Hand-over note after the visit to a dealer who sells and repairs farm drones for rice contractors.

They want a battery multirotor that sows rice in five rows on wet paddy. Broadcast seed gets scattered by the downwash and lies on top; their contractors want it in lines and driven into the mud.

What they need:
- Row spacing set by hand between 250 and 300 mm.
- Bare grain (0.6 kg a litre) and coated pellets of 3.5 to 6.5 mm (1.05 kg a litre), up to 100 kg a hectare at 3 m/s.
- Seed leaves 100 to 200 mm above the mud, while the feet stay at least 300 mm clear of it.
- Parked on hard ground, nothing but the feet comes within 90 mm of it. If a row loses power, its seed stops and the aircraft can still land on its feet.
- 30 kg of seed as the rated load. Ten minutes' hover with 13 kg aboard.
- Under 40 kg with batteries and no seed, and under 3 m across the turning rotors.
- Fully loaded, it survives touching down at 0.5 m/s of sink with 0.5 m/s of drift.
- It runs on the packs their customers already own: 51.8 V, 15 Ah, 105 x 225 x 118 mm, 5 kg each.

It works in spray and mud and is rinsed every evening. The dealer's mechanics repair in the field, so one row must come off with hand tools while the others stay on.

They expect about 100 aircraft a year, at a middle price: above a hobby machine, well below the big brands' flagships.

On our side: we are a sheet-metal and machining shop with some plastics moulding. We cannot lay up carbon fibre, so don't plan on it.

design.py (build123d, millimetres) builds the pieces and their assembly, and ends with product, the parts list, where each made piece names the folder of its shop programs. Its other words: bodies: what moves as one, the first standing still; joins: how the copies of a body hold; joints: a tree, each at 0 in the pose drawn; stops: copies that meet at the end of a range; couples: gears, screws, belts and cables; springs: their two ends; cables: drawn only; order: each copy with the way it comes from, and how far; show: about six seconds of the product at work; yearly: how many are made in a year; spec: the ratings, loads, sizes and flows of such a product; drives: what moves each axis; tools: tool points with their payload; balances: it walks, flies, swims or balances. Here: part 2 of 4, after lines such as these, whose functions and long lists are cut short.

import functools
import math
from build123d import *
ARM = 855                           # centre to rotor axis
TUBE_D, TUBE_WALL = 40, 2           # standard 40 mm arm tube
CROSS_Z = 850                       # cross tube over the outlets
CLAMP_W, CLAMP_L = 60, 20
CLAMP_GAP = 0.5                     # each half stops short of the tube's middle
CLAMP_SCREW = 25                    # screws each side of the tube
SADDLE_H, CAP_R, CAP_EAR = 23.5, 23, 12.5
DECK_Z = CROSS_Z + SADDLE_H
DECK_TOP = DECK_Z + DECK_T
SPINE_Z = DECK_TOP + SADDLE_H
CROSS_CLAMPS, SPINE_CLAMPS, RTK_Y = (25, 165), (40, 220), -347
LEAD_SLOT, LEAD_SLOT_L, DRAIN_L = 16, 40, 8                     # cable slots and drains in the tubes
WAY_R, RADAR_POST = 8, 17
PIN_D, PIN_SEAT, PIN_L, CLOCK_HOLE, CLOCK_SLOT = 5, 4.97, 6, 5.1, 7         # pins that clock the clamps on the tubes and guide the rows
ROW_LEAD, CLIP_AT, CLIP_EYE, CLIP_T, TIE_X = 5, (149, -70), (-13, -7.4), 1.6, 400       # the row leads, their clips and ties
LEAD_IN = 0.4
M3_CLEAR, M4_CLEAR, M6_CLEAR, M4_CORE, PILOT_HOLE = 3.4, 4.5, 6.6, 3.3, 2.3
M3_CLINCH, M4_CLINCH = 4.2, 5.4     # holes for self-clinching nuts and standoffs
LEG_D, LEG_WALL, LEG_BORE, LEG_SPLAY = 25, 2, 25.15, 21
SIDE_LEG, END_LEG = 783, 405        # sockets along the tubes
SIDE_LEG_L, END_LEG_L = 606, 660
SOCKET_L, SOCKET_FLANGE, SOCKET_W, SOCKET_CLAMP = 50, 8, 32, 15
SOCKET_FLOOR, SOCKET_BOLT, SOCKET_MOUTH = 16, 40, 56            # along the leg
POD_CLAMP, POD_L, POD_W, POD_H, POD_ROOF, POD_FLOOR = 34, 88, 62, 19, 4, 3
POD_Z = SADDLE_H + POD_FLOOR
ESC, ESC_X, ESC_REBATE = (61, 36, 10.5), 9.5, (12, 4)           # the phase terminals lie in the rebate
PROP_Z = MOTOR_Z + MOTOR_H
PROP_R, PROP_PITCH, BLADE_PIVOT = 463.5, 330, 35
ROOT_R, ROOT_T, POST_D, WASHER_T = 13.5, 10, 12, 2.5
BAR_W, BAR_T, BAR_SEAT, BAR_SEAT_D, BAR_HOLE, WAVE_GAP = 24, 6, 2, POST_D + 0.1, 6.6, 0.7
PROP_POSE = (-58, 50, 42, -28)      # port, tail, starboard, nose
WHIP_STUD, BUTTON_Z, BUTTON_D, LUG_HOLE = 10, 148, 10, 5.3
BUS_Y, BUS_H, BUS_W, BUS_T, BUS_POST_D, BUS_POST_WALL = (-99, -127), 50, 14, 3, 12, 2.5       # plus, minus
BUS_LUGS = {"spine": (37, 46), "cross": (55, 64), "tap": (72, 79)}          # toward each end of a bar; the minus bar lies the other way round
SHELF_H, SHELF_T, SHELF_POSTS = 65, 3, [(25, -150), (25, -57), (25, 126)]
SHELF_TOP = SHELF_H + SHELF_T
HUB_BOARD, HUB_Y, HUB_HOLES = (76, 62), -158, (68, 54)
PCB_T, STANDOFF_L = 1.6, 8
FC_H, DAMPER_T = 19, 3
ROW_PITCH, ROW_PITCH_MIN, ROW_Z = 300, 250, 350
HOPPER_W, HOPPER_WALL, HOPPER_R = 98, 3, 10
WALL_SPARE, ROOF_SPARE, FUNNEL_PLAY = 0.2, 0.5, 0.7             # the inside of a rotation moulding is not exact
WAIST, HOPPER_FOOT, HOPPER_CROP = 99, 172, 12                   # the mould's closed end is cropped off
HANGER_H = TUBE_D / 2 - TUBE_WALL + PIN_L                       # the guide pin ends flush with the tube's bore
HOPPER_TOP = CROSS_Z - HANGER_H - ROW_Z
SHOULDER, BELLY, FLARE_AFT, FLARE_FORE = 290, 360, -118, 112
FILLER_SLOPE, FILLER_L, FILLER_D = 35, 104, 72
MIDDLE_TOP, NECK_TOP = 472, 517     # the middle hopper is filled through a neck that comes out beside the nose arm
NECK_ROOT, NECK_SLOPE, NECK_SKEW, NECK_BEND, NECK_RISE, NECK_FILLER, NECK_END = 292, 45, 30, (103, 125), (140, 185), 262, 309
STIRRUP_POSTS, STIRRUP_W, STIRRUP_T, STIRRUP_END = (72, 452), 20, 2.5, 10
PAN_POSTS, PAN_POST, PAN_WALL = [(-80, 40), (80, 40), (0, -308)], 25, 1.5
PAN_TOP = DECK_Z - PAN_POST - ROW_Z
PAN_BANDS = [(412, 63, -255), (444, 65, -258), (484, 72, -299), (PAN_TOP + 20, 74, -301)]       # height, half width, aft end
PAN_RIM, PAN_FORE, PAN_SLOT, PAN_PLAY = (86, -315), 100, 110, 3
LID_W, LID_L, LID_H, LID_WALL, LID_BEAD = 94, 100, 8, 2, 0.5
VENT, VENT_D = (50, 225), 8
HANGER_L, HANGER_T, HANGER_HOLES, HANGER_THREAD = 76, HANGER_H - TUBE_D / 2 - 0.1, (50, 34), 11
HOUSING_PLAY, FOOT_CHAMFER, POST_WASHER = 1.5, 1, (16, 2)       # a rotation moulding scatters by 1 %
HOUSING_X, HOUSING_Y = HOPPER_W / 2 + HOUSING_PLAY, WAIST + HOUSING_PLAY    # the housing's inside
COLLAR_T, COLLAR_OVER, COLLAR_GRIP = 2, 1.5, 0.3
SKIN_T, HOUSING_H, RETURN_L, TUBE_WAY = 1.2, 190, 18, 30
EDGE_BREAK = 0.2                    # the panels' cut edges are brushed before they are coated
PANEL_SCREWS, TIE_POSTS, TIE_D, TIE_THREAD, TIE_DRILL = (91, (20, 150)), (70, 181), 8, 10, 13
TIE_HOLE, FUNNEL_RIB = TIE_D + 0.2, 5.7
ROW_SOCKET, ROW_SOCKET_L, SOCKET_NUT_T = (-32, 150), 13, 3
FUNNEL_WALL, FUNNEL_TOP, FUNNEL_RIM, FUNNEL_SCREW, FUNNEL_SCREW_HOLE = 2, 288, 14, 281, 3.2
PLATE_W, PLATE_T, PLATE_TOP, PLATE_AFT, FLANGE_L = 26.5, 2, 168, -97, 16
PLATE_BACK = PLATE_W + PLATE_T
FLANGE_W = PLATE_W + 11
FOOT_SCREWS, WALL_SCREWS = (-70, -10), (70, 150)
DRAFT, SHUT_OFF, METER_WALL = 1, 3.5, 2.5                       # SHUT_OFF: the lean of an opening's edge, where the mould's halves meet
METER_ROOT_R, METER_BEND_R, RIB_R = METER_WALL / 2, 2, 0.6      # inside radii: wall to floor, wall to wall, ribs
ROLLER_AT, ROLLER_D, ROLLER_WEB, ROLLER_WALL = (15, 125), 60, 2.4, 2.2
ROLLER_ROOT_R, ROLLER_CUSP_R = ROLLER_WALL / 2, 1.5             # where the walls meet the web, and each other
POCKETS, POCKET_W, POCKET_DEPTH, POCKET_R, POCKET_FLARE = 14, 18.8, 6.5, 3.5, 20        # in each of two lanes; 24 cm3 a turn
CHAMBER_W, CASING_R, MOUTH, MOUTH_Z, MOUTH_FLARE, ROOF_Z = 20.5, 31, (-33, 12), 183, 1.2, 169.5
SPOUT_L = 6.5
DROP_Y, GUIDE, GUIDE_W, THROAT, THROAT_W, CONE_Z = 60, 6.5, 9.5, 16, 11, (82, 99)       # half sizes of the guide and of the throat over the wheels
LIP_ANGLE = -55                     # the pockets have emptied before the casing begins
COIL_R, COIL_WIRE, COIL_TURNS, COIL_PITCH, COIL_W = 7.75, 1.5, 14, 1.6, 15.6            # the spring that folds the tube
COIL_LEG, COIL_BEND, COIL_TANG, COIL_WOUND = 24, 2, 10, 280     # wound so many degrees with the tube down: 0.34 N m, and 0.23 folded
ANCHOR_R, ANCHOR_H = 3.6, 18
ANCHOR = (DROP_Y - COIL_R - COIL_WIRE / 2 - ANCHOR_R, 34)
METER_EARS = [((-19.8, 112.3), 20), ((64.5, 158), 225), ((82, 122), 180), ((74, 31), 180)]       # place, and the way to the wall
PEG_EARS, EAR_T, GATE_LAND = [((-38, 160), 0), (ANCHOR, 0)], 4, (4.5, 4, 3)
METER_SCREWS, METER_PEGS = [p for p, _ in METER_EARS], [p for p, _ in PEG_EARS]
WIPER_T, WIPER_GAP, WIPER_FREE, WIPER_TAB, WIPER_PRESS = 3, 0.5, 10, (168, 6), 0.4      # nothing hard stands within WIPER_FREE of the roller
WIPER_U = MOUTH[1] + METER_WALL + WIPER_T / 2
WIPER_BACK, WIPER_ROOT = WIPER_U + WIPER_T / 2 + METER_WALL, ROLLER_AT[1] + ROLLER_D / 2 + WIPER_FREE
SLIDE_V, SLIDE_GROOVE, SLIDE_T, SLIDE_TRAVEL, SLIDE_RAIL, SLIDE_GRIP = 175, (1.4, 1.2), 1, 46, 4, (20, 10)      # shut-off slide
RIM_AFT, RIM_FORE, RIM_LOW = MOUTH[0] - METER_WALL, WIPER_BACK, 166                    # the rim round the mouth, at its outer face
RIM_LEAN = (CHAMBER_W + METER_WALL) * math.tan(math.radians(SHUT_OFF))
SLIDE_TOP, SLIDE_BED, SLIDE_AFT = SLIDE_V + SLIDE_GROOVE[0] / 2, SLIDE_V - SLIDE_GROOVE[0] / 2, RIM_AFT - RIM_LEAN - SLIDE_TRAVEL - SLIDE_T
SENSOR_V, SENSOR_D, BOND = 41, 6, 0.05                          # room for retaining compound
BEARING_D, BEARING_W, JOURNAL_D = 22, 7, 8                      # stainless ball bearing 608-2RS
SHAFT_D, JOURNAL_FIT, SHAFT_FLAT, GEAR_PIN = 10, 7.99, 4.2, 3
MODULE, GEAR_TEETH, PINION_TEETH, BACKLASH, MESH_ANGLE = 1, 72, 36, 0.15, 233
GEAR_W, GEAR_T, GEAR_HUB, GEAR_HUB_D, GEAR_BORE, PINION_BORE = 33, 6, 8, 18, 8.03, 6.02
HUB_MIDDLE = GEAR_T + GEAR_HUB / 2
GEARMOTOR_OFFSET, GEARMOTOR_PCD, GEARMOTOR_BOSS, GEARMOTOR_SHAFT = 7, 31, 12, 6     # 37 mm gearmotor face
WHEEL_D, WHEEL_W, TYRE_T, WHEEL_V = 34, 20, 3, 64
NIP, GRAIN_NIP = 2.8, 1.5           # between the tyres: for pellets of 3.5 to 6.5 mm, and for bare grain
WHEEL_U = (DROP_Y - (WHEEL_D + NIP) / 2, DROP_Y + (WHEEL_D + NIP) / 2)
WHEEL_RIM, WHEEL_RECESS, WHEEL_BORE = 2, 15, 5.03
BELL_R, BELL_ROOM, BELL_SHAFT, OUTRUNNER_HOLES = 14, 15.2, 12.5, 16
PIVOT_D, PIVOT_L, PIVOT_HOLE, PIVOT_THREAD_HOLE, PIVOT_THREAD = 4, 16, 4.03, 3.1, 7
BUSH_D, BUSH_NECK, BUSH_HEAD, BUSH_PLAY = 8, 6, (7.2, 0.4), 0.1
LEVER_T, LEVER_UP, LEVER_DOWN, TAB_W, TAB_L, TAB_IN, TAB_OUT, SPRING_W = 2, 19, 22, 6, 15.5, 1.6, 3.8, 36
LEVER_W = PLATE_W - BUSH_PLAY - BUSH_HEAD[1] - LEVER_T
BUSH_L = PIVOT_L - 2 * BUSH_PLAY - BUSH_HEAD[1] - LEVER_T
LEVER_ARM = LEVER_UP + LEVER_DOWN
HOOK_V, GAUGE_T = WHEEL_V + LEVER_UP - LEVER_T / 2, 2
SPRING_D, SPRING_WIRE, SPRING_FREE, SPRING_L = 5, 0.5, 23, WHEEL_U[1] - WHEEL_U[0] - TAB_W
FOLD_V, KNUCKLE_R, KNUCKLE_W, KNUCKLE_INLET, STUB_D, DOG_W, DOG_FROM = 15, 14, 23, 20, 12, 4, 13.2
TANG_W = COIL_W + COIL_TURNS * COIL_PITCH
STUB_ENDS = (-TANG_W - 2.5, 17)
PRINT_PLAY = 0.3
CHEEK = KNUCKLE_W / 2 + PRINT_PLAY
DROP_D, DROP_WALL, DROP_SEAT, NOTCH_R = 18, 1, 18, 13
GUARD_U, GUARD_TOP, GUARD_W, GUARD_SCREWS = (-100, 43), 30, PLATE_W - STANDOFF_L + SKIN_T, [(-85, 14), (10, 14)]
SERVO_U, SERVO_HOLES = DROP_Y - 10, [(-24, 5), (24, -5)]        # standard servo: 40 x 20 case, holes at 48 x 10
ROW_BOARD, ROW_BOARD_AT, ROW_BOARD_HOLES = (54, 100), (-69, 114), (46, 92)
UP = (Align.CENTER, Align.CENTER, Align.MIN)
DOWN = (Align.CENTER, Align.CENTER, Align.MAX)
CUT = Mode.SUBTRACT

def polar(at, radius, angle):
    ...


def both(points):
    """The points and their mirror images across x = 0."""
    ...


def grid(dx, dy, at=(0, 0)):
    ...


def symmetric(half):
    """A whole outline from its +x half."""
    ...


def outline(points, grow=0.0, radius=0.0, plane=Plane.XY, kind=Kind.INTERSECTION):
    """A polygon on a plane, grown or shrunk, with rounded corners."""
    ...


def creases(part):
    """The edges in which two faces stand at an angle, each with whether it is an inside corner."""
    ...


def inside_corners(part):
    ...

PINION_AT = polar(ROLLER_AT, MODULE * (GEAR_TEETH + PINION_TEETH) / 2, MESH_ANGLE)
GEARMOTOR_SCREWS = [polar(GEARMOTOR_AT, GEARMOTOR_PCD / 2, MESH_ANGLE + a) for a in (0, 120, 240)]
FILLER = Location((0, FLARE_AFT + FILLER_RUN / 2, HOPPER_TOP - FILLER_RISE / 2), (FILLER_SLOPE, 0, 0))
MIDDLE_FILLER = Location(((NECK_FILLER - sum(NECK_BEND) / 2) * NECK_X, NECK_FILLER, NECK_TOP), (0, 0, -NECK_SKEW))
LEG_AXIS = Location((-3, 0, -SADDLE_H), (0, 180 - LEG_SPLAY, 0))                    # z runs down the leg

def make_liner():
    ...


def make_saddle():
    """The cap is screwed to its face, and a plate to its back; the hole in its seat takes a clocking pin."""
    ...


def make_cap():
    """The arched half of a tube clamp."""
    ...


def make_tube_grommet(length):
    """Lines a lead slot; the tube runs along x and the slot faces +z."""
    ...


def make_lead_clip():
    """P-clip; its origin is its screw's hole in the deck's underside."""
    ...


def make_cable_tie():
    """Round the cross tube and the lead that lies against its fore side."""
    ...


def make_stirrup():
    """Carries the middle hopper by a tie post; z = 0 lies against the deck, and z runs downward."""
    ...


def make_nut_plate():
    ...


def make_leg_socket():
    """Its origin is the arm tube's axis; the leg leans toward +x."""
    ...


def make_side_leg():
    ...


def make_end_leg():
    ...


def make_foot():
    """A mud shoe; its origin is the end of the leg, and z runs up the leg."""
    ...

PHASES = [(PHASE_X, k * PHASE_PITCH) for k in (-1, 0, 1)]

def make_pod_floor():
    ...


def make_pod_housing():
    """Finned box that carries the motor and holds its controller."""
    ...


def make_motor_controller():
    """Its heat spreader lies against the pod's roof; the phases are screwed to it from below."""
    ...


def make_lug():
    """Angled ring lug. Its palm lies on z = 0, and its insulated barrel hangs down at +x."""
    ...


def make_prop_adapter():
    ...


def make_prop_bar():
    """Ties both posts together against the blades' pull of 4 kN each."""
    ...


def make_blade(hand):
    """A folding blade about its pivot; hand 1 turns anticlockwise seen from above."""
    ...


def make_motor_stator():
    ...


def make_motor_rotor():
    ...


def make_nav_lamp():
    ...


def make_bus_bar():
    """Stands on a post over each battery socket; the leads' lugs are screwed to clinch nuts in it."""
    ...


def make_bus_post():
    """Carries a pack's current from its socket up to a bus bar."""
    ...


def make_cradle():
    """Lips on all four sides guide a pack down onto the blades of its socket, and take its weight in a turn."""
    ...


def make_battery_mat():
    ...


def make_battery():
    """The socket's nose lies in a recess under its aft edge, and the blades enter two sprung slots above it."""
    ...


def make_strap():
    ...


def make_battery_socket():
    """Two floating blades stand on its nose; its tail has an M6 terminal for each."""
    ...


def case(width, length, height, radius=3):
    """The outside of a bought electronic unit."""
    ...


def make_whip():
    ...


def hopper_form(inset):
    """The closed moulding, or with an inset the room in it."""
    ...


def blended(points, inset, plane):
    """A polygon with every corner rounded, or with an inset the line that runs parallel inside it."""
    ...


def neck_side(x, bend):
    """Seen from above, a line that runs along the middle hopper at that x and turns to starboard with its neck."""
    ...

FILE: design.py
def middle_form(inset):
    """The middle hopper. It is given the same measure of seed as the others, through a neck steep enough to run empty."""
    foot, tip = HOPPER_FOOT - HOPPER_CROP, NECK_ROOT + (NECK_END - WAIST) * math.tan(math.radians(NECK_SLOPE))
    side = [(-WAIST, foot), (WAIST, foot), (WAIST, NECK_ROOT), (NECK_END, tip), (NECK_END, NECK_TOP), (NECK_RISE[1], NECK_TOP), (NECK_RISE[0], MIDDLE_TOP),
            (FLARE_AFT, MIDDLE_TOP), (FLARE_AFT, BELLY), (-WAIST, SHOULDER)]
    plan = neck_side(HOPPER_W / 2, NECK_BEND[0]) + neck_side(-HOPPER_W / 2, NECK_BEND[1])[::-1]
    with BuildPart() as form:
        extrude(blended(side, inset, Plane.YZ), NECK_END, both=True)
        extrude(blended(plan, inset, Plane.XY), 2 * NECK_TOP, both=True, mode=Mode.INTERSECT)
        fillet([edge for edge, _ in creases(form.part)], HOPPER_R - 2 - inset)
    return form.part


def pan_form(inset):
    """The belly pan's bowl before it is trimmed, or with an inset the tool that it is drawn over."""
    with BuildPart() as form:
        for k, (z, x, aft) in enumerate(PAN_BANDS):
            fore = PAN_FORE + 25 + 4 * k
            with BuildSketch(Plane.XY.offset(z + inset * (1, 0.4, 0.4, 0)[k])):
                with Locations((0, (aft + fore) / 2)):
                    RectangleRounded(2 * (x - inset), fore - aft - 2 * inset, 16 - inset)
        loft(ruled=True)
        fillet(form.edges().group_by(Axis.Z)[0], 6 - inset)
    return form.part


def make_belly_pan():
    """Keeps the paddy's spray off the deck's cable ways. The middle hopper stands in the slot of its floor."""
    fore = (Align.CENTER, Align.MIN)
    with BuildPart() as pan:
        add(pan_form(0))
        with BuildSketch(Plane.XY.offset(PAN_TOP)):
            with Locations((0, PAN_RIM[1])):
                RectangleRounded(2 * PAN_RIM[0], PAN_FORE + 30 - PAN_RIM[1], 24, align=fore)
        extrude(amount=-PAN_WALL)
        add(pan_form(PAN_WALL), mode=CUT)
        split(bisect_by=Plane.XY.offset(PAN_TOP), keep=Keep.BOTTOM)
        split(bisect_by=Plane.XZ.offset(-PAN_FORE))
        with BuildSketch(Plane.XY.offset(PAN_BANDS[0][0])):
            with Locations((0, FLARE_AFT - PAN_PLAY)):
                RectangleRounded(PAN_SLOT, 3 * WAIST, HOPPER_R, align=fore)
        extrude(amount=2 * PAN_WALL, mode=CUT)
        with BuildSketch(Plane.YZ):                             # the cross tube passes through its sides
            with Locations((0, CROSS_Z - ROW_Z)):
                Rectangle(TUBE_D + 2 * PAN_PLAY, TUBE_D + 2 * PAN_PLAY)
        extrude(amount=PAN_RIM[0], both=True, mode=CUT)
        with Locations(*[(*p, PAN_TOP) for p in PAN_POSTS]):
            Hole(LUG_HOLE / 2, PAN_WALL)
    return pan.part


def opened(form, filler, posts):
    """A hopper: hollow, cropped open at its foot, with filler, vent and the holes for its tie posts."""
    with BuildPart() as hopper:
        add(form(0))
        split(bisect_by=Plane.XY.offset(HOPPER_FOOT))
        chamfer(hopper.edges().group_by(Axis.Z)[0], FOOT_CHAMFER)
        add(form(HOPPER_WALL), mode=CUT)
        with Locations(filler):
            Hole(FILLER_D / 2, HOPPER_WALL + 3)
        with Locations(Plane.YZ):
            with Locations(*both(posts)):
                Hole(TIE_HOLE / 2)
            with Locations((0, FUNNEL_SCREW)):
                Hole(FUNNEL_SCREW_HOLE / 2)
            with Locations((*VENT, -HOPPER_W / 2)):
                Hole(VENT_D / 2, HOPPER_WALL + 1)
    return hopper.part


def make_hopper():
    with BuildPart() as hopper:
        add(opened(hopper_form, FILLER, [TIE_POSTS]))
        with Locations(*[(*p, HOPPER_TOP) for p in grid(*HANGER_HOLES)]):
            Hole(M4_CLEAR / 2, HOPPER_WALL + 1)
    return hopper.part


def make_middle_hopper():
    return opened(middle_form, MIDDLE_FILLER, [TIE_POSTS, STIRRUP_POSTS])


def make_drip_collar():
    """Grips the hopper, and sheds the water that runs down it over the housing's edge."""
    over = SKIN_T + COLLAR_OVER
    with BuildPart() as collar:
        with BuildSketch():
            RectangleRounded(2 * (HOUSING_X + over), 2 * (HOUSING_Y + over), over)
            RectangleRounded(HOPPER_W - 2 * COLLAR_GRIP, 2 * (WAIST - COLLAR_GRIP), HOPPER_R - COLLAR_GRIP - 0.5, mode=CUT)
        extrude(amount=COLLAR_T)
    return collar.part


def lid_form(inset):
    with BuildPart() as form:
        with BuildSketch():
            RectangleRounded(LID_W - 2 * inset, LID_L - 2 * inset, 30 - inset)
        extrude(amount=LID_H - inset, taper=DRAFT)
        fillet(form.edges().group_by(Axis.Z)[-1], 3.5 - inset)
    return form.part


def make_lid():
    """Its ring snaps into the filler hole; z = 0 is the hopper's face."""
    r, wall = FILLER_D / 2 - 0.1, 1.6
    with BuildPart() as lid:
        add(lid_form(0))
        add(lid_form(LID_WALL), mode=CUT)
        with BuildSketch(Plane.XZ):
            Polygon((r - wall - 0.15, LID_H - 1), (r + 0.1, LID_H - 1), (r, -HOPPER_WALL), (r + 0.1 + LID_BEAD, -HOPPER_WALL - 0.9), (r - 0.6, -7), (r - wall, -7), align=None)
        revolve(axis=Axis.Z)
    return lid.part


def funnel_form(inset):
    middle, length = sum(MOUTH) / 2, MOUTH[1] - MOUTH[0] + 1
    width, depth = HOPPER_W - 2 * (HOPPER_WALL + FUNNEL_PLAY), 2 * (WAIST - HOPPER_WALL - FUNNEL_PLAY)
    rows = [(MOUTH_Z - SPOUT_L, middle, 2 * CHAMBER_W - 2.4, length - 0.3, 4), (MOUTH_Z + 0.5, middle, 2 * CHAMBER_W, length, 4),
            (FUNNEL_TOP - FUNNEL_RIM, 0, width - 0.4, depth - 0.4, 7.5), (FUNNEL_TOP, 0, width, depth, 7.5)]
    with BuildPart() as form:
        for k, (z, y, across, along, radius) in enumerate(rows):
            with BuildSketch(Plane.XY.offset(z + (0.4 * inset if k in (1, 2) else 0))):
                with Locations((0, y)):
                    RectangleRounded(across - 2 * inset, along - 2 * inset, radius - inset)
        loft(ruled=True)
    return form.part


def funnel_moulding():
    with BuildPart() as funnel:
        add(funnel_form(0))
        add(funnel_form(FUNNEL_WALL), mode=CUT)
        with BuildSketch(Plane.XY.offset(FUNNEL_TOP)):          # ribs for the screws
            with GridLocations(HOPPER_W - 2 * (HOPPER_WALL + FUNNEL_PLAY), 0, 2, 1):
                RectangleRounded(2 * FUNNEL_RIB, 6, 1.5)
        extrude(amount=-3 * FUNNEL_RIM, taper=-DRAFT)
        add(funnel_form(0), mode=Mode.INTERSECT)
    return funnel.part


def make_funnel():
    with BuildPart() as funnel:
        add(funnel_moulding())
        with Locations(Plane.YZ), Locations((0, FUNNEL_SCREW)):
            Hole(PILOT_HOLE / 2)
    return funnel.part


def make_hanger():
    """Its origin is the cross tube's axis."""
    with BuildPart() as hanger:
        with Locations((0, 0, -HANGER_H)):
            Box(HANGER_L, CLAMP_W, HANGER_T, align=UP)
            Box(CLAMP_L, CLAMP_W, HANGER_H - CLAMP_GAP, align=UP)
        with BuildSketch(Plane.YZ):
            Circle(TUBE_D / 2)
        extrude(amount=HANGER_L, both=True, mode=CUT)
        with Locations(*grid(*HANGER_HOLES)):
            Hole(M4_CLEAR / 2, HANGER_H)
        with GridLocations(0, 2 * CLAMP_SCREW, 1, 2):
            Hole(M4_CORE / 2, HANGER_H)
            Hole(2, HANGER_THREAD)
        Hole(PIN_SEAT / 2, HANGER_H)
    return hanger.part


def bent(points, thickness, plane=Plane.XY):
    """The section of a bent sheet: points follow its outside, the metal lies to their left, the inside radius is one thickness."""
    with BuildSketch(plane) as section:
        with BuildLine():
            FilletPolyline(*points, radius=2 * thickness)
            offset(amount=thickness, side=Side.LEFT)
        make_face()
    return section.sketch


def cut_edges(panel):
    """Both edges of a panel's cut outline."""
    return [edge for edge, inside in creases(panel) if not inside and not edge.is_closed and abs(edge.length - SKIN_T) > 0.01]


def make_side_panel():
    """The starboard panel; turned half round it is the port one."""
    x = HOUSING_X + SKIN_T
    with BuildPart() as panel:
        extrude(bent([(TUBE_WAY / 2, 0), (x, 0), (x, HOUSING_H)], SKIN_T, Plane.XZ), HOUSING_Y + SKIN_T, both=True)
        with Locations(Plane.YZ.offset(x)):
            with Locations(*both([(PANEL_SCREWS[0], z) for z in PANEL_SCREWS[1]])):
                Hole(M3_CLEAR / 2, 2)
            with Locations(*both([TIE_POSTS])):
                Hole(M4_CLEAR / 2, 2)
        with Locations(*[(FLANGE_W, y) for y in FOOT_SCREWS]):  # chassis screws, and drains on the port side
            Hole(M3_CLEAR / 2, 2)
        chamfer(cut_edges(panel.part), EDGE_BREAK)
    return panel.part


def end_wall():
    """A wall at +y with two returns, which stop short of the hopper."""
    x, y, low = HOUSING_X, HOUSING_Y + SKIN_T, 2 * SKIN_T + 0.2
    with BuildPart() as wall:
        extrude(bent([(x, y - RETURN_L), (x, y), (-x, y), (-x, y - RETURN_L)], SKIN_T, Plane.XY.offset(low)), HOUSING_H - low, dir=(0, 0, 1))
        with Locations(*both([(x, y, HOPPER_FOOT - 2)])):
            Box(5 * SKIN_T, 2 * RETURN_L + 2, HOUSING_H, align=UP, mode=CUT)
        with Locations(Plane.YZ), Locations(*[(PANEL_SCREWS[0], z) for z in PANEL_SCREWS[1]]):
            Hole(M3_CLINCH / 2)
    return wall.part


def make_fore_wall():
    """A tongue at its foot shuts the floor ahead of the knuckle."""
    y = HOUSING_Y + SKIN_T
    with BuildPart() as wall:
        add(end_wall())
        chamfer(cut_edges(wall.part), EDGE_BREAK)
        with BuildPart() as tongue:
            extrude(bent([(DROP_Y + KNUCKLE_R + 1, 0), (y, 0), (y, 4 * SKIN_T)], SKIN_T, Plane.YZ), TUBE_WAY / 2 - 0.5, both=True)
            chamfer(cut_edges(tongue.part), EDGE_BREAK)
        with Locations(Plane.XZ.offset(-y)):
            with Locations(*[(FLANGE_W, z) for z in WALL_SCREWS]):
                Hole(M3_CLEAR / 2, 2)
            with Locations(ROW_SOCKET):
                Hole(6.1, 2)                                    # M12 panel socket
    return wall.part


def make_aft_cover():
    with BuildPart() as cover:
        add(end_wall())
        with BuildSketch(Plane.XZ):                             # the folded tube lies in this notch
            SlotOverall(2 * (FOLD_V + NOTCH_R), 2 * NOTCH_R, rotation=90)
        extrude(amount=-HOUSING_Y - 2, mode=CUT)
        chamfer(cut_edges(cover.part), EDGE_BREAK)
    return cover.part


def make_tie_post():
    """Passes through both walls of the hopper; side panels or a stirrup are screwed to its ends."""
    with BuildPart() as post:
        Cylinder(TIE_D / 2, 2 * HOUSING_X)
        with Locations(*[(0, 0, s * HOUSING_X) for s in (-1, 1)]):
            Hole(M4_CORE / 2, TIE_DRILL)
            Hole(2, TIE_THREAD)
    return post.part


# ================================================================ row unit: mechanism, in side view
BOARD_POSTS = grid(*ROW_BOARD_HOLES, ROW_BOARD_AT)
SERVO_SCREWS = [(SERVO_U + du, FOLD_V + dv) for du, dv in SERVO_HOLES]
LEVER_PIVOTS = [(u, WHEEL_V - LEVER_DOWN) for u in WHEEL_U]


def make_chassis():
    """z = 0 is the face toward the meter."""
    bend = 2 * PLATE_T
    low, fore = SKIN_T + bend, HOUSING_Y - bend
    with BuildPart() as chassis:
        with BuildSketch():
            add(outline([(PLATE_AFT, low), (fore, low), (fore, PLATE_TOP), (PLATE_AFT, PLATE_TOP)]))
            with Locations((SERVO_U, FOLD_V)):
                Rectangle(40.6, 20.6, mode=CUT)
            with Locations(ROLLER_AT):
                Circle(BEARING_D / 2 + METER_WALL + 0.3, mode=CUT)
            with Locations(PINION_AT):
                Circle(GEARMOTOR_BOSS / 2 + 0.1, mode=CUT)
            for way, u in zip((-1, 1), WHEEL_U):
                with Locations((u + way, WHEEL_V)):
                    RectangleRounded(11, OUTRUNNER_HOLES + 8, 3, mode=CUT)
                with Locations((u + way * (TAB_OUT - TAB_IN) / 2, HOOK_V - 0.5)):
                    Rectangle(TAB_IN + TAB_W + TAB_OUT, 5, mode=CUT)        # its outer end stops the lever
            with Locations((ROW_BOARD_AT[0], ROW_BOARD_AT[1])):
                RectangleRounded(30, 76, 8, mode=CUT)
            with Locations((-62, 45)):
                RectangleRounded(50, 26, 8, mode=CUT)
        extrude(amount=PLATE_T)
        foot = bent([(0, low + 1), (0, SKIN_T), (FLANGE_L + PLATE_T, SKIN_T)], PLATE_T, Plane((FOOT_SCREWS[1] + 12, 0, 0), x_dir=(0, 0, 1), z_dir=(-1, 0, 0)))
        extrude(foot, FOOT_SCREWS[1] - FOOT_SCREWS[0] + 24, dir=(-1, 0, 0))
        back = bent([(fore - 1, 0), (HOUSING_Y, 0), (HOUSING_Y, FLANGE_L + PLATE_T)], PLATE_T, Plane.XZ.offset(-WALL_SCREWS[1] - 12))
        extrude(back, WALL_SCREWS[1] - WALL_SCREWS[0] + 24, dir=(0, -1, 0))
        for places, d in ((LEVER_PIVOTS, PIVOT_THREAD_HOLE), (GEARMOTOR_SCREWS + SERVO_SCREWS + GUARD_SCREWS, M3_CLEAR), ([*BOARD_POSTS, *METER_SCREWS, (DROP_Y, HOOK_V)], M3_CLINCH)):
            with Locations(*places):
                Hole(d / 2, PLATE_T)
        with Locations(*[Location((u, SKIN_T, FLANGE_W - PLATE_W), (90, 0, 0)) for u in FOOT_SCREWS], *[Location((HOUSING_Y, v, FLANGE_W - PLATE_W), (0, 90, 0)) for v in WALL_SCREWS]):
            Hole(M3_CLINCH / 2, PLATE_T + 1)
    return chassis.part


def make_splash_guard():
    """A roof over the folded tube's way, which keeps spray and mud from the drives and the board."""
    with BuildPart() as guard:
        section = bent([(SKIN_T + 0.4, -GUARD_W), (GUARD_TOP, -GUARD_W), (GUARD_TOP, GUARD_W), (SKIN_T + 0.4, GUARD_W)], SKIN_T, Plane.YZ.offset(GUARD_U[0]))
        extrude(section, GUARD_U[1] - GUARD_U[0], dir=(1, 0, 0))
        with Locations(*[(*p, GUARD_W) for p in GUARD_SCREWS]):
            Hole(M3_CLINCH / 2, 2)
    return guard.part


def meter_plan(wall):
    """Filling room, discharge room, cone and guide in side view, or with a wall their outside."""
    u, v = ROLLER_AT
    lip, front, top = polar(ROLLER_AT, CASING_R - 0.5, LIP_ANGLE), DROP_Y + THROAT, MOUTH_Z + 5
    mouth = [(MOUTH[0], ROOF_Z)] if wall else [(WIPER_BACK, ROOF_Z), (WIPER_BACK, WIPER_ROOT), (MOUTH[1], WIPER_ROOT), (MOUTH[1], top), (MOUTH[0], top)]
    way = [(DROP_Y - GUIDE, FOLD_V + 8), (DROP_Y + GUIDE, FOLD_V + 8), (DROP_Y + GUIDE, WHEEL_V + 6), (front, CONE_Z[0]), (front, v + 13), (u + 29.5, ROOF_Z), *mouth,
           (MOUTH[0], v + 27), (u - 29, v - 4), (u, v - 4), lip, (DROP_Y - THROAT, CONE_Z[0]), (DROP_Y - GUIDE, WHEEL_V + 6)]
    with BuildSketch() as plan:
        add(outline(way, wall))
        ribs = plan.vertices().filter_by_position(Axis.Y, WIPER_ROOT - 0.1, WIPER_ROOT + 0.1)
        fillet(plan.vertices() - ribs, METER_BEND_R + wall)
        if ribs:
            fillet(plan.vertices().filter_by_position(Axis.Y, WIPER_ROOT - 0.1, WIPER_ROOT + 0.1), RIB_R)
    return plan.sketch


def meter_form(wall):
    """The seed's way through one half of the meter, or with a wall that half's outside."""
    floor = [(0, -5), (0, GUIDE_W + wall), (FOLD_V + KNUCKLE_R, GUIDE_W + wall), (WHEEL_V - WHEEL_D / 2, THROAT_W + wall), (CONE_Z[0] + 1 - 0.3 * wall, THROAT_W + wall),
             (CONE_Z[1] - 0.3 * wall, CHAMBER_W + wall), (2 * MOUTH_Z, CHAMBER_W + wall), (2 * MOUTH_Z, -5)]
    with BuildPart() as form:
        extrude(meter_plan(wall), CHAMBER_W + wall + 1, taper=DRAFT)
        extrude(outline(floor, radius=4, plane=Plane.YZ), WAIST, both=True, mode=Mode.INTERSECT)
        fillet([edge for edge, _ in creases(form.part) if edge.bounding_box().min.Z > 1], METER_ROOT_R + wall)
        with BuildPart() as casing:
            with BuildSketch():
                with Locations(Location(ROLLER_AT, 90)):
                    Circle(CASING_R + wall)
            extrude(amount=CHAMBER_W + wall, taper=DRAFT)
            fillet(casing.edges().sort_by(Axis.Z)[-1], METER_ROOT_R + wall)
    return form.part


@functools.cache
def meter_outside(posts):
    """All that the cavity forms in a half of the meter."""
    with BuildPart() as half:
        add(meter_form(METER_WALL))
        with Locations((*ROLLER_AT, CHAMBER_W)):
            Cone(BEARING_D / 2 + METER_WALL + 0.1, BEARING_D / 2 + METER_WALL - 0.1, BEARING_W + 2.2, align=UP)
        fillet(inside_corners(half.part) & half.edges(Select.LAST), METER_ROOT_R)
        if posts:
            with BuildSketch():                                 # rib between the wheel motors
                with Locations((DROP_Y, WHEEL_V)):
                    SlotOverall(2 * (CONE_Z[1] - WHEEL_V), METER_WALL, rotation=90)
            extrude(amount=CHAMBER_W - 1.5, taper=DRAFT)
            fillet(inside_corners(half.part) & half.edges(Select.LAST), RIB_R)
        with BuildSketch():                                     # rim round the mouth and the wiper's groove
            add(outline([(RIM_AFT, RIM_LOW), (RIM_FORE, RIM_LOW), (RIM_FORE, MOUTH_Z), (RIM_AFT, MOUTH_Z)], RIM_LEAN))
        extrude(amount=CHAMBER_W + METER_WALL, taper=SHUT_OFF)
        with BuildSketch():                                     # cheek that carries the knuckle
            with Locations((DROP_Y, FOLD_V)):
                Circle(KNUCKLE_R - 1)
                Rectangle(2 * (GUIDE + METER_WALL) + 1, KNUCKLE_R + 3, align=(Align.CENTER, Align.MIN))
        extrude(amount=CHEEK + METER_WALL, taper=DRAFT)
        for place, toward in METER_EARS + PEG_EARS:
            screwed = place in METER_SCREWS
            radius, height = (4.2, EAR_T) if screwed else (3.6, EAR_T - 1)
            if screwed and posts:
                height = CHEEK if place[1] < WHEEL_V else CHAMBER_W
                with Locations((*place, height)):
                    Cone(3.8, 3.6, PLATE_W - height, align=UP)
            with BuildSketch(Plane.XY):
                with Locations(Location(place, toward)):
                    Circle(radius)
                    Rectangle(6, 2 * radius, align=(Align.MIN, Align.CENTER))
            extrude(amount=height, taper=DRAFT)
        with Locations(max(METER_SCREWS)):                      # a flat for the gate on the foremost ear
            Box(*GATE_LAND, align=(Align.MIN, Align.CENTER, Align.MIN))
        if posts:
            with Locations(*[(u, WHEEL_V, THROAT_W) for u in WHEEL_U]):
                Cone(BELL_ROOM, BELL_ROOM + 0.2, METER_WALL, align=UP, mode=CUT)
        else:
            with Locations((DROP_Y, SENSOR_V, THROAT_W)):
                Cone(4.9, 4.75, 8, align=UP)
            with Locations(ANCHOR):                             # the fold spring's leg bears on it
                Cone(ANCHOR_R + 0.2, ANCHOR_R, ANCHOR_H, align=UP)
    return half.part


def meter_bays():
    """The rooms of the wheels and the knuckle, which break through the meter's walls."""
    lean = math.tan(math.radians(SHUT_OFF))
    with BuildPart() as bays:
        for place, radius, depth in (*[((u, WHEEL_V), WHEEL_D / 2 + 1.1, THROAT_W) for u in WHEEL_U], ((DROP_Y, FOLD_V), KNUCKLE_R + 0.5, CHEEK)):
            with Locations(place):
                Cone(radius + lean * depth, radius, depth, align=UP)
    return bays.part


@functools.cache
def meter_room():
    """All that the core forms in a half of the meter."""
    with BuildPart() as room:
        add(meter_form(0))
        add(meter_bays())
        with Locations((DROP_Y, FOLD_V)):
            Cylinder(STUB_D / 2 + 0.2, CHEEK + METER_WALL, align=UP)
        with Locations(ROLLER_AT):
            Cylinder(BEARING_D / 2 + BOND, CHAMBER_W + BEARING_W, align=UP)
            Cylinder(7.5, CHAMBER_W + BEARING_W + 2.2, align=UP)
        groove = symmetric([(WIPER_T / 2 + 0.2, 0), (WIPER_T / 2, CHAMBER_W)])
        extrude(outline(groove, plane=Plane.XZ.shift_origin((WIPER_U, 0, 0)).offset(-SLIDE_V)), 2 * WIPER_FREE, dir=(0, -1, 0))
        with Locations((WIPER_U, WIPER_TAB[0], CHAMBER_W)):
            Box(WIPER_T, WIPER_TAB[1], METER_WALL, align=UP)
        deep = CHAMBER_W + SLIDE_GROOVE[1]                      # the slide's groove, and above it the lead-in for the funnel's spout
        mouth = [(SLIDE_BED - 0.3, 0), (SLIDE_BED, deep), (SLIDE_TOP, deep), (SLIDE_TOP, CHAMBER_W), (MOUTH_Z - 2.5, CHAMBER_W), (MOUTH_Z + 2.5, CHAMBER_W + 2 * MOUTH_FLARE), (MOUTH_Z + 2.5, 0)]
        extrude(outline(mouth, plane=Plane.YZ), WAIST, both=True)
    return room.part


def make_meter_base():
    """The half that stands on the chassis; z = 0 is the parting."""
    with BuildPart() as half:
        add(meter_outside(True))
        add(meter_room(), mode=CUT)
        with Locations(*METER_SCREWS):
            Cone(M3_CLEAR / 2 + 0.25, M3_CLEAR / 2, PLATE_W, align=UP, mode=CUT)
        with Locations(*METER_PEGS):
            Cone(1.3, 1.5, 2.5, align=DOWN)
    return half.part


def make_meter_cover():
    with BuildPart() as half:
        add(meter_outside(False))
        add(meter_room(), mode=CUT)
        for places, d in ((METER_SCREWS, M3_CLEAR), (METER_PEGS, 3.2), ([(DROP_Y, SENSOR_V)], SENSOR_D + 2 * BOND)):
            with Locations(*places):
                Hole(d / 2, THROAT_W + 8 if d > SENSOR_D else EAR_T)
        with Locations((*ANCHOR, EAR_T)):
            Cone(1.6, 1.4, ANCHOR_H - EAR_T, align=UP, mode=CUT)
        mirror(about=Plane.XY, mode=Mode.REPLACE)
    return half.part


def make_wiper():
    """Faces the seed and brushes the surplus back. Its upper half is gripped in a groove, and its top edge presses on the shut-off slide."""
    tip = ROLLER_AT[1] + ROLLER_D / 2 + WIPER_GAP
    with BuildPart() as wiper:
        with BuildSketch():
            with Locations((0, tip - WIPER_TAB[0])):
                Rectangle(2 * CHAMBER_W - 0.4, SLIDE_TOP - SLIDE_T + WIPER_PRESS - tip, align=(Align.CENTER, Align.MIN))
            Rectangle(2 * (CHAMBER_W + METER_WALL), WIPER_TAB[1])
        extrude(amount=WIPER_T / 2, both=True)
    return wiper.part


def make_shut_off_slide():
    """Pushed forward, it shuts the hopper, so that the meter can be opened. z = 0 is its upper face, and z runs downward."""
    width, ears_from = 2 * (CHAMBER_W + SLIDE_GROOVE[1]) - 0.6, RIM_FORE + 0.1
    aft = (Align.MIN, Align.CENTER)
    with BuildPart() as slide:
        with BuildSketch():
            with Locations((SLIDE_AFT + 3 * SLIDE_T, 0)):
                Rectangle(ears_from - SLIDE_AFT, width, align=aft)
            with Locations((ears_from, 0)):                     # its ears stop it when it is open
                RectangleRounded(7, 2 * (CHAMBER_W + METER_WALL + 1), 1, align=aft)
            with Locations((sum(MOUTH) / 2, 0)):
                RectangleRounded(MOUTH[1] - MOUTH[0] - 2, width - 2 * SLIDE_RAIL, 2, mode=CUT)
        extrude(amount=SLIDE_T)
        extrude(bent([(SLIDE_AFT, SLIDE_GRIP[1]), (SLIDE_AFT, 0), (SLIDE_AFT + 4 * SLIDE_T, 0)], SLIDE_T, Plane.XZ), SLIDE_GRIP[0] / 2, both=True)
    return slide.part


def make_roller():
    """Two lanes of flared pockets, half a pitch apart, each side of a web."""
    centre, web, lean = ROLLER_D / 2 - POCKET_DEPTH + POCKET_R, ROLLER_WEB / 2, 0.2
    flank, taper = polar((0, 0), POCKET_R + lean, 90 + POCKET_FLARE), math.degrees(math.atan(lean / POCKET_W))
    lip, face = polar(flank, POCKET_DEPTH, POCKET_FLARE), Plane((0, 0, POCKET_W), x_dir=(1, 0, 0), z_dir=(0, 0, -1))
    with BuildPart() as pocket:                                 # drawn from the lane's face down to the web
        with BuildSketch(face):
            Circle(POCKET_R + lean)
            Polygon(flank, (flank[0], -flank[1]), (lip[0], -lip[1]), lip, align=None)
        extrude(amount=POCKET_W, taper=taper)
        fillet(pocket.edges().group_by(Axis.Z)[0], ROLLER_ROOT_R)
    with BuildPart() as hollow:                                 # cored out, to leave an even wall
        with BuildSketch(face):
            Circle(centre - ROLLER_WALL)
            with PolarLocations(centre, POCKETS):
                Circle(POCKET_R + ROLLER_WALL - lean + ROLLER_CUSP_R, mode=CUT)
            offset(amount=ROLLER_CUSP_R)
        extrude(amount=POCKET_W, taper=taper)
        Cone(SHAFT_D / 2 + 2.7, SHAFT_D / 2 + 2.35, POCKET_W, align=UP, mode=CUT)
        fillet(hollow.edges().group_by(Axis.Z)[0], ROLLER_ROOT_R)
    with BuildPart() as lane:
        Cone(ROLLER_D / 2, ROLLER_D / 2 - lean, POCKET_W, align=UP)
        with PolarLocations(centre, POCKETS):
            add(pocket.part, mode=CUT)
        add(hollow.part, mode=CUT)
    with BuildPart() as roller:
        Cylinder(ROLLER_D / 2, ROLLER_WEB)
        with Locations(Location(), Rot(180, 0, 0)), Locations(Location((0, 0, web), (0, 0, 90 / POCKETS))):
            add(lane.part)
        with BuildSketch() as bore:
            Circle(SHAFT_D / 2 + 0.05)
            split(bisect_by=Plane.YZ.offset(SHAFT_FLAT + 0.05), keep=Keep.BOTTOM)
        for s in (-1, 1):
            extrude(bore.sketch, s * (POCKET_W + web), taper=-0.6, mode=CUT)
    return roller.part


SHAFT_ENDS, SHAFT_SHOULDER = (-CHAMBER_W - BEARING_W - 1, GEAR_W + GEAR_T + GEAR_HUB), CHAMBER_W - 0.25


def make_roller_shaft():
    with BuildPart() as shaft:
        with Locations((0, 0, SHAFT_ENDS[0])):
            Cylinder(JOURNAL_FIT / 2, SHAFT_ENDS[1] - SHAFT_ENDS[0], align=UP)
        chamfer(shaft.edges().filter_by(GeomType.CIRCLE), 0.5)
        Cylinder(SHAFT_D / 2, 2 * SHAFT_SHOULDER)
        with Locations((SHAFT_FLAT, 0)):
            Box(2, SHAFT_D, 2 * SHAFT_SHOULDER, align=(Align.MIN, Align.CENTER, Align.CENTER), mode=CUT)
        with Locations(Plane.YZ), Locations((0, GEAR_W + HUB_MIDDLE)):
            Hole(GEAR_PIN / 2)
    return shaft.part


def spur_gear(teeth, bore):
    """Involute teeth, one of them on +x, and a hub."""
    pitch = MODULE * teeth / 2
    base, root, tip = pitch * math.cos(math.radians(20)), pitch - 1.25 * MODULE, pitch + MODULE
    involute = lambda r: math.tan(math.acos(min(base / r, 1))) - math.acos(min(base / r, 1))
    half = lambda r: math.degrees((math.pi * MODULE / 2 - BACKLASH) / (2 * pitch) + involute(pitch) - involute(r))
    with BuildPart() as gear:
        with BuildSketch():
            with BuildLine():
                for k in range(teeth):
                    at = lambda r, side, k=k: polar((0, 0), r, 360 * k / teeth + side * half(r))
                    ThreePointArc(at(root, -1), at(pitch, -1), at(tip, -1))
                    Line(at(tip, -1), at(tip, 1))
                    ThreePointArc(at(tip, 1), at(pitch, 1), at(root, 1))
                    Line(at(root, 1), at(root, -1, k + 1))
            make_face()
        extrude(amount=GEAR_T)
        Cylinder(GEAR_HUB_D / 2, GEAR_T + GEAR_HUB, align=UP)
        Hole(bore / 2)
    return gear.part


def make_roller_gear():
    """A spring pin through hub and shaft carries its torque."""
    with BuildPart() as gear:
        add(spur_gear(GEAR_TEETH, GEAR_BORE))
        with Locations(Plane.YZ), Locations((0, HUB_MIDDLE)):
            Hole(GEAR_PIN / 2)
    return gear.part

def make_pinion():
    """An M4 set screw bears on the flat of the gearmotor's shaft."""
    with BuildPart() as pinion:
        add(spur_gear(PINION_TEETH, PINION_BORE))
        with Locations(Location((0, 0, HUB_MIDDLE), (0, 90, 0))):
            Cylinder(2, GEAR_HUB_D, align=UP, mode=CUT)
    return pinion.part


def make_gearmotor_case():
    """Its origin is the output shaft in the mounting face; the case lies toward +x."""
    with BuildPart() as case_:
        with Locations((GEARMOTOR_OFFSET, 0)):
            Cylinder(18.5, 24, align=DOWN)
            Cylinder(16.5, 69, align=DOWN)
        Cylinder(GEARMOTOR_BOSS / 2, 6, align=UP)
        Hole(GEARMOTOR_SHAFT / 2 + 0.02, 10)
        with Locations((GEARMOTOR_OFFSET, 0)), PolarLocations(GEARMOTOR_PCD / 2, 3):
            Hole(1.5, 6)
    return case_.part


def make_gearmotor_shaft():
    with BuildPart() as shaft:
        with Locations((0, 0, -9.9)):
            Cylinder(GEARMOTOR_SHAFT / 2 - 0.01, 30.9, align=UP)
        chamfer(shaft.edges().sort_by(Axis.Z)[-1], LEAD_IN)
        with Locations((2.5, 0, 9)):
            Box(2, 6, 12, align=(Align.MIN, Align.CENTER, Align.MIN), mode=CUT)
    return shaft.part


def make_lever():
    """Its origin is the wheel's axis; it swings on a bush at its foot, and the tab at its head takes the spring."""
    with BuildPart() as lever:
        knee = LEVER_UP - 2 * LEVER_T
        with BuildSketch():
            add(outline(symmetric([(6.5, -LEVER_DOWN), (11, -6), (11, 6), (TAB_W / 2 + 1, knee - 1)])))
            with Locations((0, -LEVER_DOWN)):
                Circle(6.5)
            Circle(3.25, mode=CUT)
        extrude(amount=LEVER_T)
        extrude(bent([(knee - 2, 0), (LEVER_UP, 0), (LEVER_UP, TAB_L)], LEVER_T, Plane.YZ), TAB_W / 2, both=True)
        with GridLocations(0, OUTRUNNER_HOLES, 1, 2):
            Hole(M3_CLEAR / 2, LEVER_T)
        with Locations((0, -LEVER_DOWN)):
            Hole(BUSH_NECK / 2, LEVER_T)
        with Locations(Location((0, LEVER_UP, SPRING_W - LEVER_W), (90, 0, 0))):
            Hole(1, LEVER_T)
    return lever.part


def make_lever_bush(head=BUSH_HEAD):
    """Keeps the overhung wheel square. Its neck is riveted over in the lever; z = 0 is its shoulder."""
    with BuildPart() as bush:
        Cylinder(BUSH_D / 2, BUSH_L, align=DOWN)
        Cylinder(BUSH_NECK / 2, LEVER_T, align=UP)
        with Locations((0, 0, LEVER_T)):
            Cylinder(head[0] / 2, head[1], align=UP)
        Hole(PIVOT_HOLE / 2)
    return bush.part


def make_nip_gauge():
    """The spring draws both levers' tabs against it. Turned a quarter round, it sets the nip for bare grain."""
    with BuildPart() as gauge:
        with BuildSketch():
            RectangleRounded(SPRING_L, SPRING_L - (NIP - GRAIN_NIP) * LEVER_ARM / LEVER_DOWN, 10)
        extrude(amount=GAUGE_T)
        Hole(M3_CLEAR / 2)
    return gauge.part


def make_spring():
    """Drawn as the sleeve that its coils fill; a hook at each end passes through a lever's tab"""
    with BuildPart() as spring:
        Cylinder(SPRING_D / 2, SPRING_L, align=UP)
        Hole(SPRING_D / 2 - SPRING_WIRE)
    return spring.part


def make_fold_spring():
    """Folds the tube and keeps it folded when the servo has no power. Its coils are drawn as a sleeve"""
    length = COIL_TURNS * COIL_PITCH
    with BuildPart() as spring:
        with Locations((0, 0, COIL_WIRE / 2)):
            Cylinder(COIL_R + COIL_WIRE / 2, length + COIL_WIRE, align=DOWN)
        Hole(COIL_R - COIL_WIRE / 2)
        with BuildSketch(Plane.XZ):
            with Locations((-COIL_R, 0)):
                Circle(COIL_WIRE / 2 - 0.01)
        extrude(amount=-COIL_LEG)
        with BuildLine(Plane.XY.offset(-length)):
            turn = JernArc((-COIL_R, 0), (0, -1), COIL_BEND, 90)
            Line(turn @ 1, turn @ 1 + Vector(COIL_TANG, 0))
        with BuildSketch(Plane.XZ):
            with Locations((-COIL_R, -length)):
                Circle(COIL_WIRE / 2 - 0.01)
        sweep()
    return spring.part


def make_pivot_screw():
    """Shoulder screw; z = 0 is the shoulder's seat."""
    with BuildPart() as screw:
        Cylinder(1.5, PIVOT_THREAD, align=DOWN)
        Cylinder(PIVOT_D / 2 - 0.01, PIVOT_L, align=UP)
        with Locations((0, 0, PIVOT_L)):
            Cylinder(3.5, 3, align=UP)
        with BuildSketch(Plane.XY.offset(PIVOT_L + 3)):
            RegularPolygon(1, 6, major_radius=False)
        extrude(amount=-2, mode=CUT)
    return screw.part


def make_outrunner_stator():
    """z = 0 is the mounting face."""
    with BuildPart() as stator:
        Cylinder(12.5, 3, align=UP)
        Cylinder(11, 11, align=UP)
        Hole(1.52)
        with GridLocations(0, OUTRUNNER_HOLES, 1, 2):
            Hole(1.5, 5.5)
    return stator.part


def make_outrunner_bell():
    top = LEVER_W - WHEEL_W / 2
    with BuildPart() as bell:
        with BuildSketch(Plane.XZ):
            Polygon((0, 0.5), (1.5, 0.5), (1.5, 11.1), (4, 11.1), (4, 12), (11.4, 12), (11.4, 3.5), (BELL_R, 3.5), (BELL_R, top - 1.5), (12.5, top), (2.5, top),
                    (2.5, top + BELL_SHAFT - 0.5), (2, top + BELL_SHAFT), (0, top + BELL_SHAFT), align=None)
        revolve(axis=Axis.Z)
    return bell.part


def make_wheel():
    with BuildPart() as wheel:
        Cylinder(WHEEL_D / 2 - TYRE_T, WHEEL_W)
        with Locations(Location((0, 0, -WHEEL_W / 2), (180, 0, 0))):
            CounterBoreHole(WHEEL_BORE / 2, WHEEL_D / 2 - TYRE_T - WHEEL_RIM, WHEEL_RECESS, WHEEL_W)
    return wheel.part


def make_tyre():
    with BuildPart() as tyre:
        Cylinder(WHEEL_D / 2, WHEEL_W)
        Hole(WHEEL_D / 2 - TYRE_T)
    return tyre.part


def make_knuckle():
    """Turns about z; the drop tube leaves toward -y."""
    neck = KNUCKLE_R + 2
    with BuildPart() as knuckle:
        with BuildSketch():
            Circle(KNUCKLE_R)
            Rectangle(DROP_D + 2, neck, align=(Align.CENTER, Align.MAX))
        extrude(amount=KNUCKLE_W / 2, both=True)
        with Locations((0, 0, STUB_ENDS[0])):
            Cylinder(STUB_D / 2, STUB_ENDS[1] - STUB_ENDS[0], align=UP)
        chamfer([knuckle.edges().sort_by(Axis.Z)[k] for k in (0, -1)], LEAD_IN)
        with Locations((0, 0, DOG_FROM)):
            Box(STUB_D, DOG_W + PRINT_PLAY, 4, align=UP, mode=CUT)
        with Locations((0, -COIL_BEND, COIL_WIRE / 2 - TANG_W)):        # for the fold spring's tang
            Box(STUB_D, COIL_WIRE + 0.2, 4, align=DOWN, mode=CUT)
        with Locations(Plane.XZ.offset(neck)):
            Cylinder(DROP_D / 2 + 3, 27, align=UP)
        with Locations(Plane.XZ.offset(neck + 27)):
            CounterSinkHole(DROP_D / 2 + 0.2, DROP_D / 2 + 0.8, neck + 27 - DROP_SEAT, 90)
        with Locations(Plane.XZ):
            Hole(DROP_D / 2 - DROP_WALL)
        with Locations(Plane.XZ.offset(-KNUCKLE_R)):            # a slim cone gathers the shot seed
            Cone(KNUCKLE_INLET / 2, DROP_D / 2 - DROP_WALL, KNUCKLE_R + neck, align=UP, mode=CUT)
    return knuckle.part


DROP_L = ROW_Z + FOLD_V - DROP_SEAT


def make_drop_tube():
    with BuildPart() as tube:
        with BuildSketch():
            Circle(DROP_D / 2)
            Circle(DROP_D / 2 - DROP_WALL, mode=CUT)
        extrude(amount=DROP_L)
    return tube.part


def make_servo_case():
    """z = 0 is the underside of its lugs."""
    with BuildPart() as servo:
        with Locations((0, 0, -7)):
            Box(40, 20, 26, align=UP)
        Box(54, 18, 2.5, align=UP)
        with Locations(*grid(48, 10)):
            Hole(1.8)
        with Locations((DROP_Y - SERVO_U, 0, -7)):
            Hole(2.97, 8)
    return servo.part


def make_servo_output():
    """25-tooth output with its dog horn; z = 0 is the case's top, and the dog points to -z."""
    with BuildPart() as output:
        Cylinder(2.95, 7.9, align=UP)
        Cylinder(7, 4.3, align=DOWN)
        Box(STUB_D - 1, DOG_W, 8, align=DOWN)
    return output.part


def make_seed_sensor():
    with BuildPart() as sensor:
        Cylinder(SENSOR_D / 2, 8, align=DOWN)
        Cylinder(4, 10, align=UP)
    return sensor.part


def make_row_plug():
    """Angled M12 plug; z = 0 is its mouth, and the lead leaves toward +y."""
    with BuildPart() as plug:
        Cylinder(7.5, 26, align=UP)
        with Locations(Location((0, 0, 19), (-90, 0, 0))):
            Cone(6, 4.5, 26, align=UP)
        Hole(6, 10)
    return plug.part


def make_vent_plug():
    """Shuts the hole that the mould's vent leaves in a hopper."""
    with BuildPart() as plug:
        Cylinder(6.5, 2, align=UP)
        fillet(plug.edges().sort_by(Axis.Z)[-1], 1.5)
        Cylinder(VENT_D / 2, HOPPER_WALL + WALL_SPARE, align=DOWN)
        with Locations((0, 0, -HOPPER_WALL - WALL_SPARE)):      # barb
            Cone(VENT_D / 2 - 0.6, VENT_D / 2 + 0.7, 3.5, align=DOWN)
    return plug.part


# ================================================================ standard parts
def hex_socket(size, top, depth):
    with BuildSketch(Plane.XY.offset(top - depth)) as socket:
        RegularPolygon(size / 2, 6, major_radius=False)
    return socket.sketch


def shank(d, length):
    with BuildPart() as rod:
        Cylinder(d / 2, length, align=DOWN)
        chamfer(rod.edges().sort_by(Axis.Z)[0], 0.12 * d)
    return rod.part


@functools.cache
def cap_screw(d, length):
    head, key = {3: (5.5, 2.5), 4: (7, 3), 6: (10, 5)}[d]
    with BuildPart() as screw:
        add(shank(d, length))
        Cylinder(head / 2, d, align=UP)
        extrude(hex_socket(key, d, 0.55 * d), d, mode=CUT)
    return screw.part


@functools.cache
def button_screw(d, length):
    head, height, key = {3: (5.7, 1.65, 2), 4: (7.6, 2.2, 2.5)}[d]
    with BuildPart() as screw:
        add(shank(d, length))
        Cylinder(head / 2, height, align=UP)
        fillet(screw.edges().sort_by(Axis.Z)[-1], 0.8 * height)
        extrude(hex_socket(key, height, 0.6 * height), d, mode=CUT)
    return screw.part


@functools.cache
def tapping_screw(length):
    with BuildPart() as screw:
        with BuildSketch(Plane.XZ):
            Polygon((0, -length), (0.3, -length), (1.45, 2.3 - length), (1.45, 0), (2.75, 0), (2.75, 1.4), (1.8, 2.4), (0, 2.4), align=None)
        revolve(axis=Axis.Z)
        with Locations((0, 0, 2.4)):
            Box(3, 0.7, 2.4, mode=CUT)
            Box(0.7, 3, 2.4, mode=CUT)
    return screw.part


def set_screw():
    with BuildPart() as screw:
        add(shank(4, 6))
        extrude(hex_socket(2, 0, 2.3), 3, mode=CUT)
    return screw.part


@functools.cache
def lock_nut(d):
    flats, body, height = {3: (5.5, 2.4, 4), 4: (7, 3.2, 5), 5: (8, 4.7, 6.2)}[d]
    with BuildPart() as nut:
        extrude(hex_socket(flats, 0, 0), body)
        Cylinder(0.47 * flats, height, align=UP)
        Hole(d / 2)
    return nut.part


@functools.cache
def clinch_nut(d):
    """z = 0 is the sheet's face; the shank goes down into its hole."""
    body, height, neck = {3: (6.3, 1.5, M3_CLINCH), 4: (7.9, 2, M4_CLINCH)}[d]
    with BuildPart() as nut:
        Cylinder(body / 2, height, align=UP)
        Cylinder(neck / 2, 0.9, align=DOWN)
        Hole(d / 2)
    return nut.part


def thin_nut(d, flats, height=5):
    with BuildPart() as nut:
        extrude(hex_socket(flats, 0, 0), height)
        Hole(d / 2)
    return nut.part


def ring(outside, bore, length):
    with BuildPart() as part:
        Cylinder(outside / 2, length, align=UP)
        Hole(bore / 2)
    return part.part


def dowel():
    with BuildPart() as pin:
        Cylinder(PIN_D / 2, PIN_L, align=UP)
        chamfer(pin.edges().filter_by(GeomType.CIRCLE), 0.5)
    return pin.part


def hex_post(flats, length, stud):
    """An M4 spacer, tapped at the top, with a stud at its foot."""
    with BuildPart() as post:
        extrude(hex_socket(flats, 0, 0), length)
        add(shank(4, stud))
        with Locations((0, 0, length)):
            Hole(2, 10)
    return post.part


# ================================================================ places
ROW_X = [k * ROW_PITCH for k in (-2, -1, 0, 1, 2)]
ROWS = [Pos(x, 0, ROW_Z) for x in ROW_X]
OUTER = [0, 1, 3, 4]                                            # the rows that slide
SIDES = [row * Plane.YZ.location for row in ROWS]               # side view of each row
FLIP = Rot(180, 0, 0)
DECK = Pos(0, 0, DECK_TOP)
SHELF = Pos(0, 0, DECK_TOP + SHELF_TOP)
ARMS = [Location((0, 0, z), (0, 0, a)) for z, a in ((CROSS_Z, 180), (SPINE_Z, 270), (CROSS_Z, 0), (SPINE_Z, 90))]      # port, tail, starboard, nose
PODS = [arm * Pos(ARM, 0, 0) for arm in ARMS]
PROPS = [pod * Pos(0, 0, PROP_Z) * Rot(0, 0, a - 90 * (k + 2)) for k, (pod, a) in enumerate(zip(PODS, PROP_POSE))]
ROOTS = [prop * Rot(0, 0, a) * Pos(BLADE_PIVOT, 0, 0) for prop in PROPS for a in (0, 180)]
SOCKETS = [arm * Pos(x, 0, 0) for arm, x in zip(ARMS, (SIDE_LEG, END_LEG) * 2)]
LEG_TOPS = [socket * LEG_AXIS * Pos(0, 0, SOCKET_FLOOR) for socket in SOCKETS]
FEET = [socket * Pos((LEG_AXIS * Pos(0, 0, SOCKET_FLOOR + length)).position) * Rot(0, -LEG_SPLAY, 0) for socket, length in zip(SOCKETS, (SIDE_LEG_L, END_LEG_L) * 2)]
# A clamp's frame lies on the tube's axis, with x along the tube and the cap toward +z
HALF = Plane((0, 0, 0), x_dir=(0, 1, 0), z_dir=(1, 0, 0)).location
DECK_CLAMPS = [*[arm * Pos(x, 0, 0) for arm in ARMS[1::2] for x in SPINE_CLAMPS], *[arm * Pos(x, 0, 0) * FLIP for arm in ARMS[::2] for x in CROSS_CLAMPS]]
POD_CLAMPS = [pod * Pos(s * POD_CLAMP, 0, 0) * FLIP for pod in PODS for s in (-1, 1)]
LEG_CLAMPS = [socket * Pos(s * SOCKET_CLAMP, 0, 0) for socket in SOCKETS for s in (-1, 1)]
ROW_CLAMPS = [Pos(ROW_X[k], 0, CROSS_Z) for k in OUTER]
CLIPS = [Location((x, y, DECK_Z), (0, 0, 180 * (x < 0))) for x, y in both([CLIP_AT])]
RTK_CLAMP = ARMS[1] * Pos(-RTK_Y, 0, 0)
CLAMPS = [*DECK_CLAMPS, *POD_CLAMPS, *LEG_CLAMPS]
CLOCKED = [*range(0, len(DECK_CLAMPS) + len(POD_CLAMPS), 2), *range(len(CLAMPS) - len(LEG_CLAMPS), len(CLAMPS))]      # the clamps that have a pin
PHASE_LUGS = [pod * Location((*p, POD_Z + ESC_REBATE[1]), (0, 180, 0)) for pod in PODS for p in PHASES]
# Each lug's barrel stands between the bars: the motors' leads come from below, the taps leave upward
BUS_SEATS = [DECK * Location((s * x, y, BUS_H + BUS_T), (0, 0, turn)) for pair in BUS_LUGS.values() for s in (-1, 1) for x, y, turn in zip(pair[::s], BUS_Y, (-90, 90))]
LEVERS = [side * Pos(u, WHEEL_V, 0) for side in SIDES for u in WHEEL_U]
ROLLERS = [side * Pos(*ROLLER_AT) * Rot(0, 0, MESH_ANGLE) for side in SIDES]
GEARMOTORS = [side * Pos(*PINION_AT, PLATE_W) * Rot(0, 0, MESH_ANGLE) for side in SIDES]
PINIONS = [motor * Rot(0, 0, 180 / PINION_TEETH) for motor in GEARMOTORS]
FOLDS = [side * Pos(DROP_Y, FOLD_V) for side in SIDES]
BOARD_W = PLATE_BACK - STANDOFF_L
BOARDS = [side * Location((*ROW_BOARD_AT, BOARD_W), (0, 180, 0)) for side in SIDES]
HUB = DECK * Pos(0, HUB_Y, SHELF_H + STANDOFF_L)


def ears(clamps, height=CAP_EAR):
    return [clamp * Pos(0, s * CLAMP_SCREW, height) for clamp in clamps for s in (-1, 1)]


def outward(x, y, z):
    """Both side faces of a row unit, z pointing out."""
    return [Location((s * x, y, z), (0, s * 90, 0)) for s in (-1, 1)]


if __name__ == "__main__":
    saddle, cap, socket, foot, lamp, whip = make_saddle(), make_cap(), make_leg_socket(), make_foot(), make_nav_lamp(), make_whip()
    side_leg, end_leg, pan_post, radar_post, shelf_post = make_side_leg(), make_end_leg(), hex_post(7, PAN_POST, 6), hex_post(7, RADAR_POST, 10), hex_post(7, SHELF_H, 6)
    pod_floor, pod_housing, controller, stator, rotor = make_pod_floor(), make_pod_housing(), make_motor_controller(), make_motor_stator(), make_motor_rotor()
    adapter, prop_bar, blade_ccw, blade_cw, washer = make_prop_adapter(), make_prop_bar(), make_blade(1), make_blade(-1), ring(24, 13, WASHER_T)
    wave_washer, stirrup, liner, clip, tie = ring(24, 13, WAVE_GAP), make_stirrup(), make_liner(), make_lead_clip(), make_cable_tie()
    short_grommet, gear_pin, socket_nut = make_tube_grommet(LEAD_SLOT_L), ring(GEAR_PIN, 1.8, GEAR_HUB_D), thin_nut(12, 16, SOCKET_NUT_T)
    battery, strap, battery_socket, bus_bar, bus_post, lug = make_battery(), make_strap(), make_battery_socket(), make_bus_bar(), make_bus_post(), make_lug()
    cradle, mat, standoff, damper = make_cradle(), make_battery_mat(), ring(M3_CLINCH, 3, STANDOFF_L), case(14, 14, DAMPER_T)
    hopper, lid, funnel, hanger, nut_plate, pin, vent_plug = make_hopper(), make_lid(), make_funnel(), make_hanger(), make_nut_plate(), dowel(), make_vent_plug()
    panel, fore_wall, aft_cover, tie_post, chassis = make_side_panel(), make_fore_wall(), make_aft_cover(), make_tie_post(), make_chassis()
    meter_base, meter_cover, wiper, roller, shaft = make_meter_base(), make_meter_cover(), make_wiper(), make_roller(), make_roller_shaft()
    outer_ring, inner_ring, gear, pinion, grub = ring(BEARING_D, 12.6, BEARING_W), ring(12.5, JOURNAL_D, BEARING_W), make_roller_gear(), make_pinion(), set_screw()
    gearmotor, gearmotor_shaft, lever, pivot, spring = make_gearmotor_case(), make_gearmotor_shaft(), make_lever(), make_pivot_screw(), make_spring()
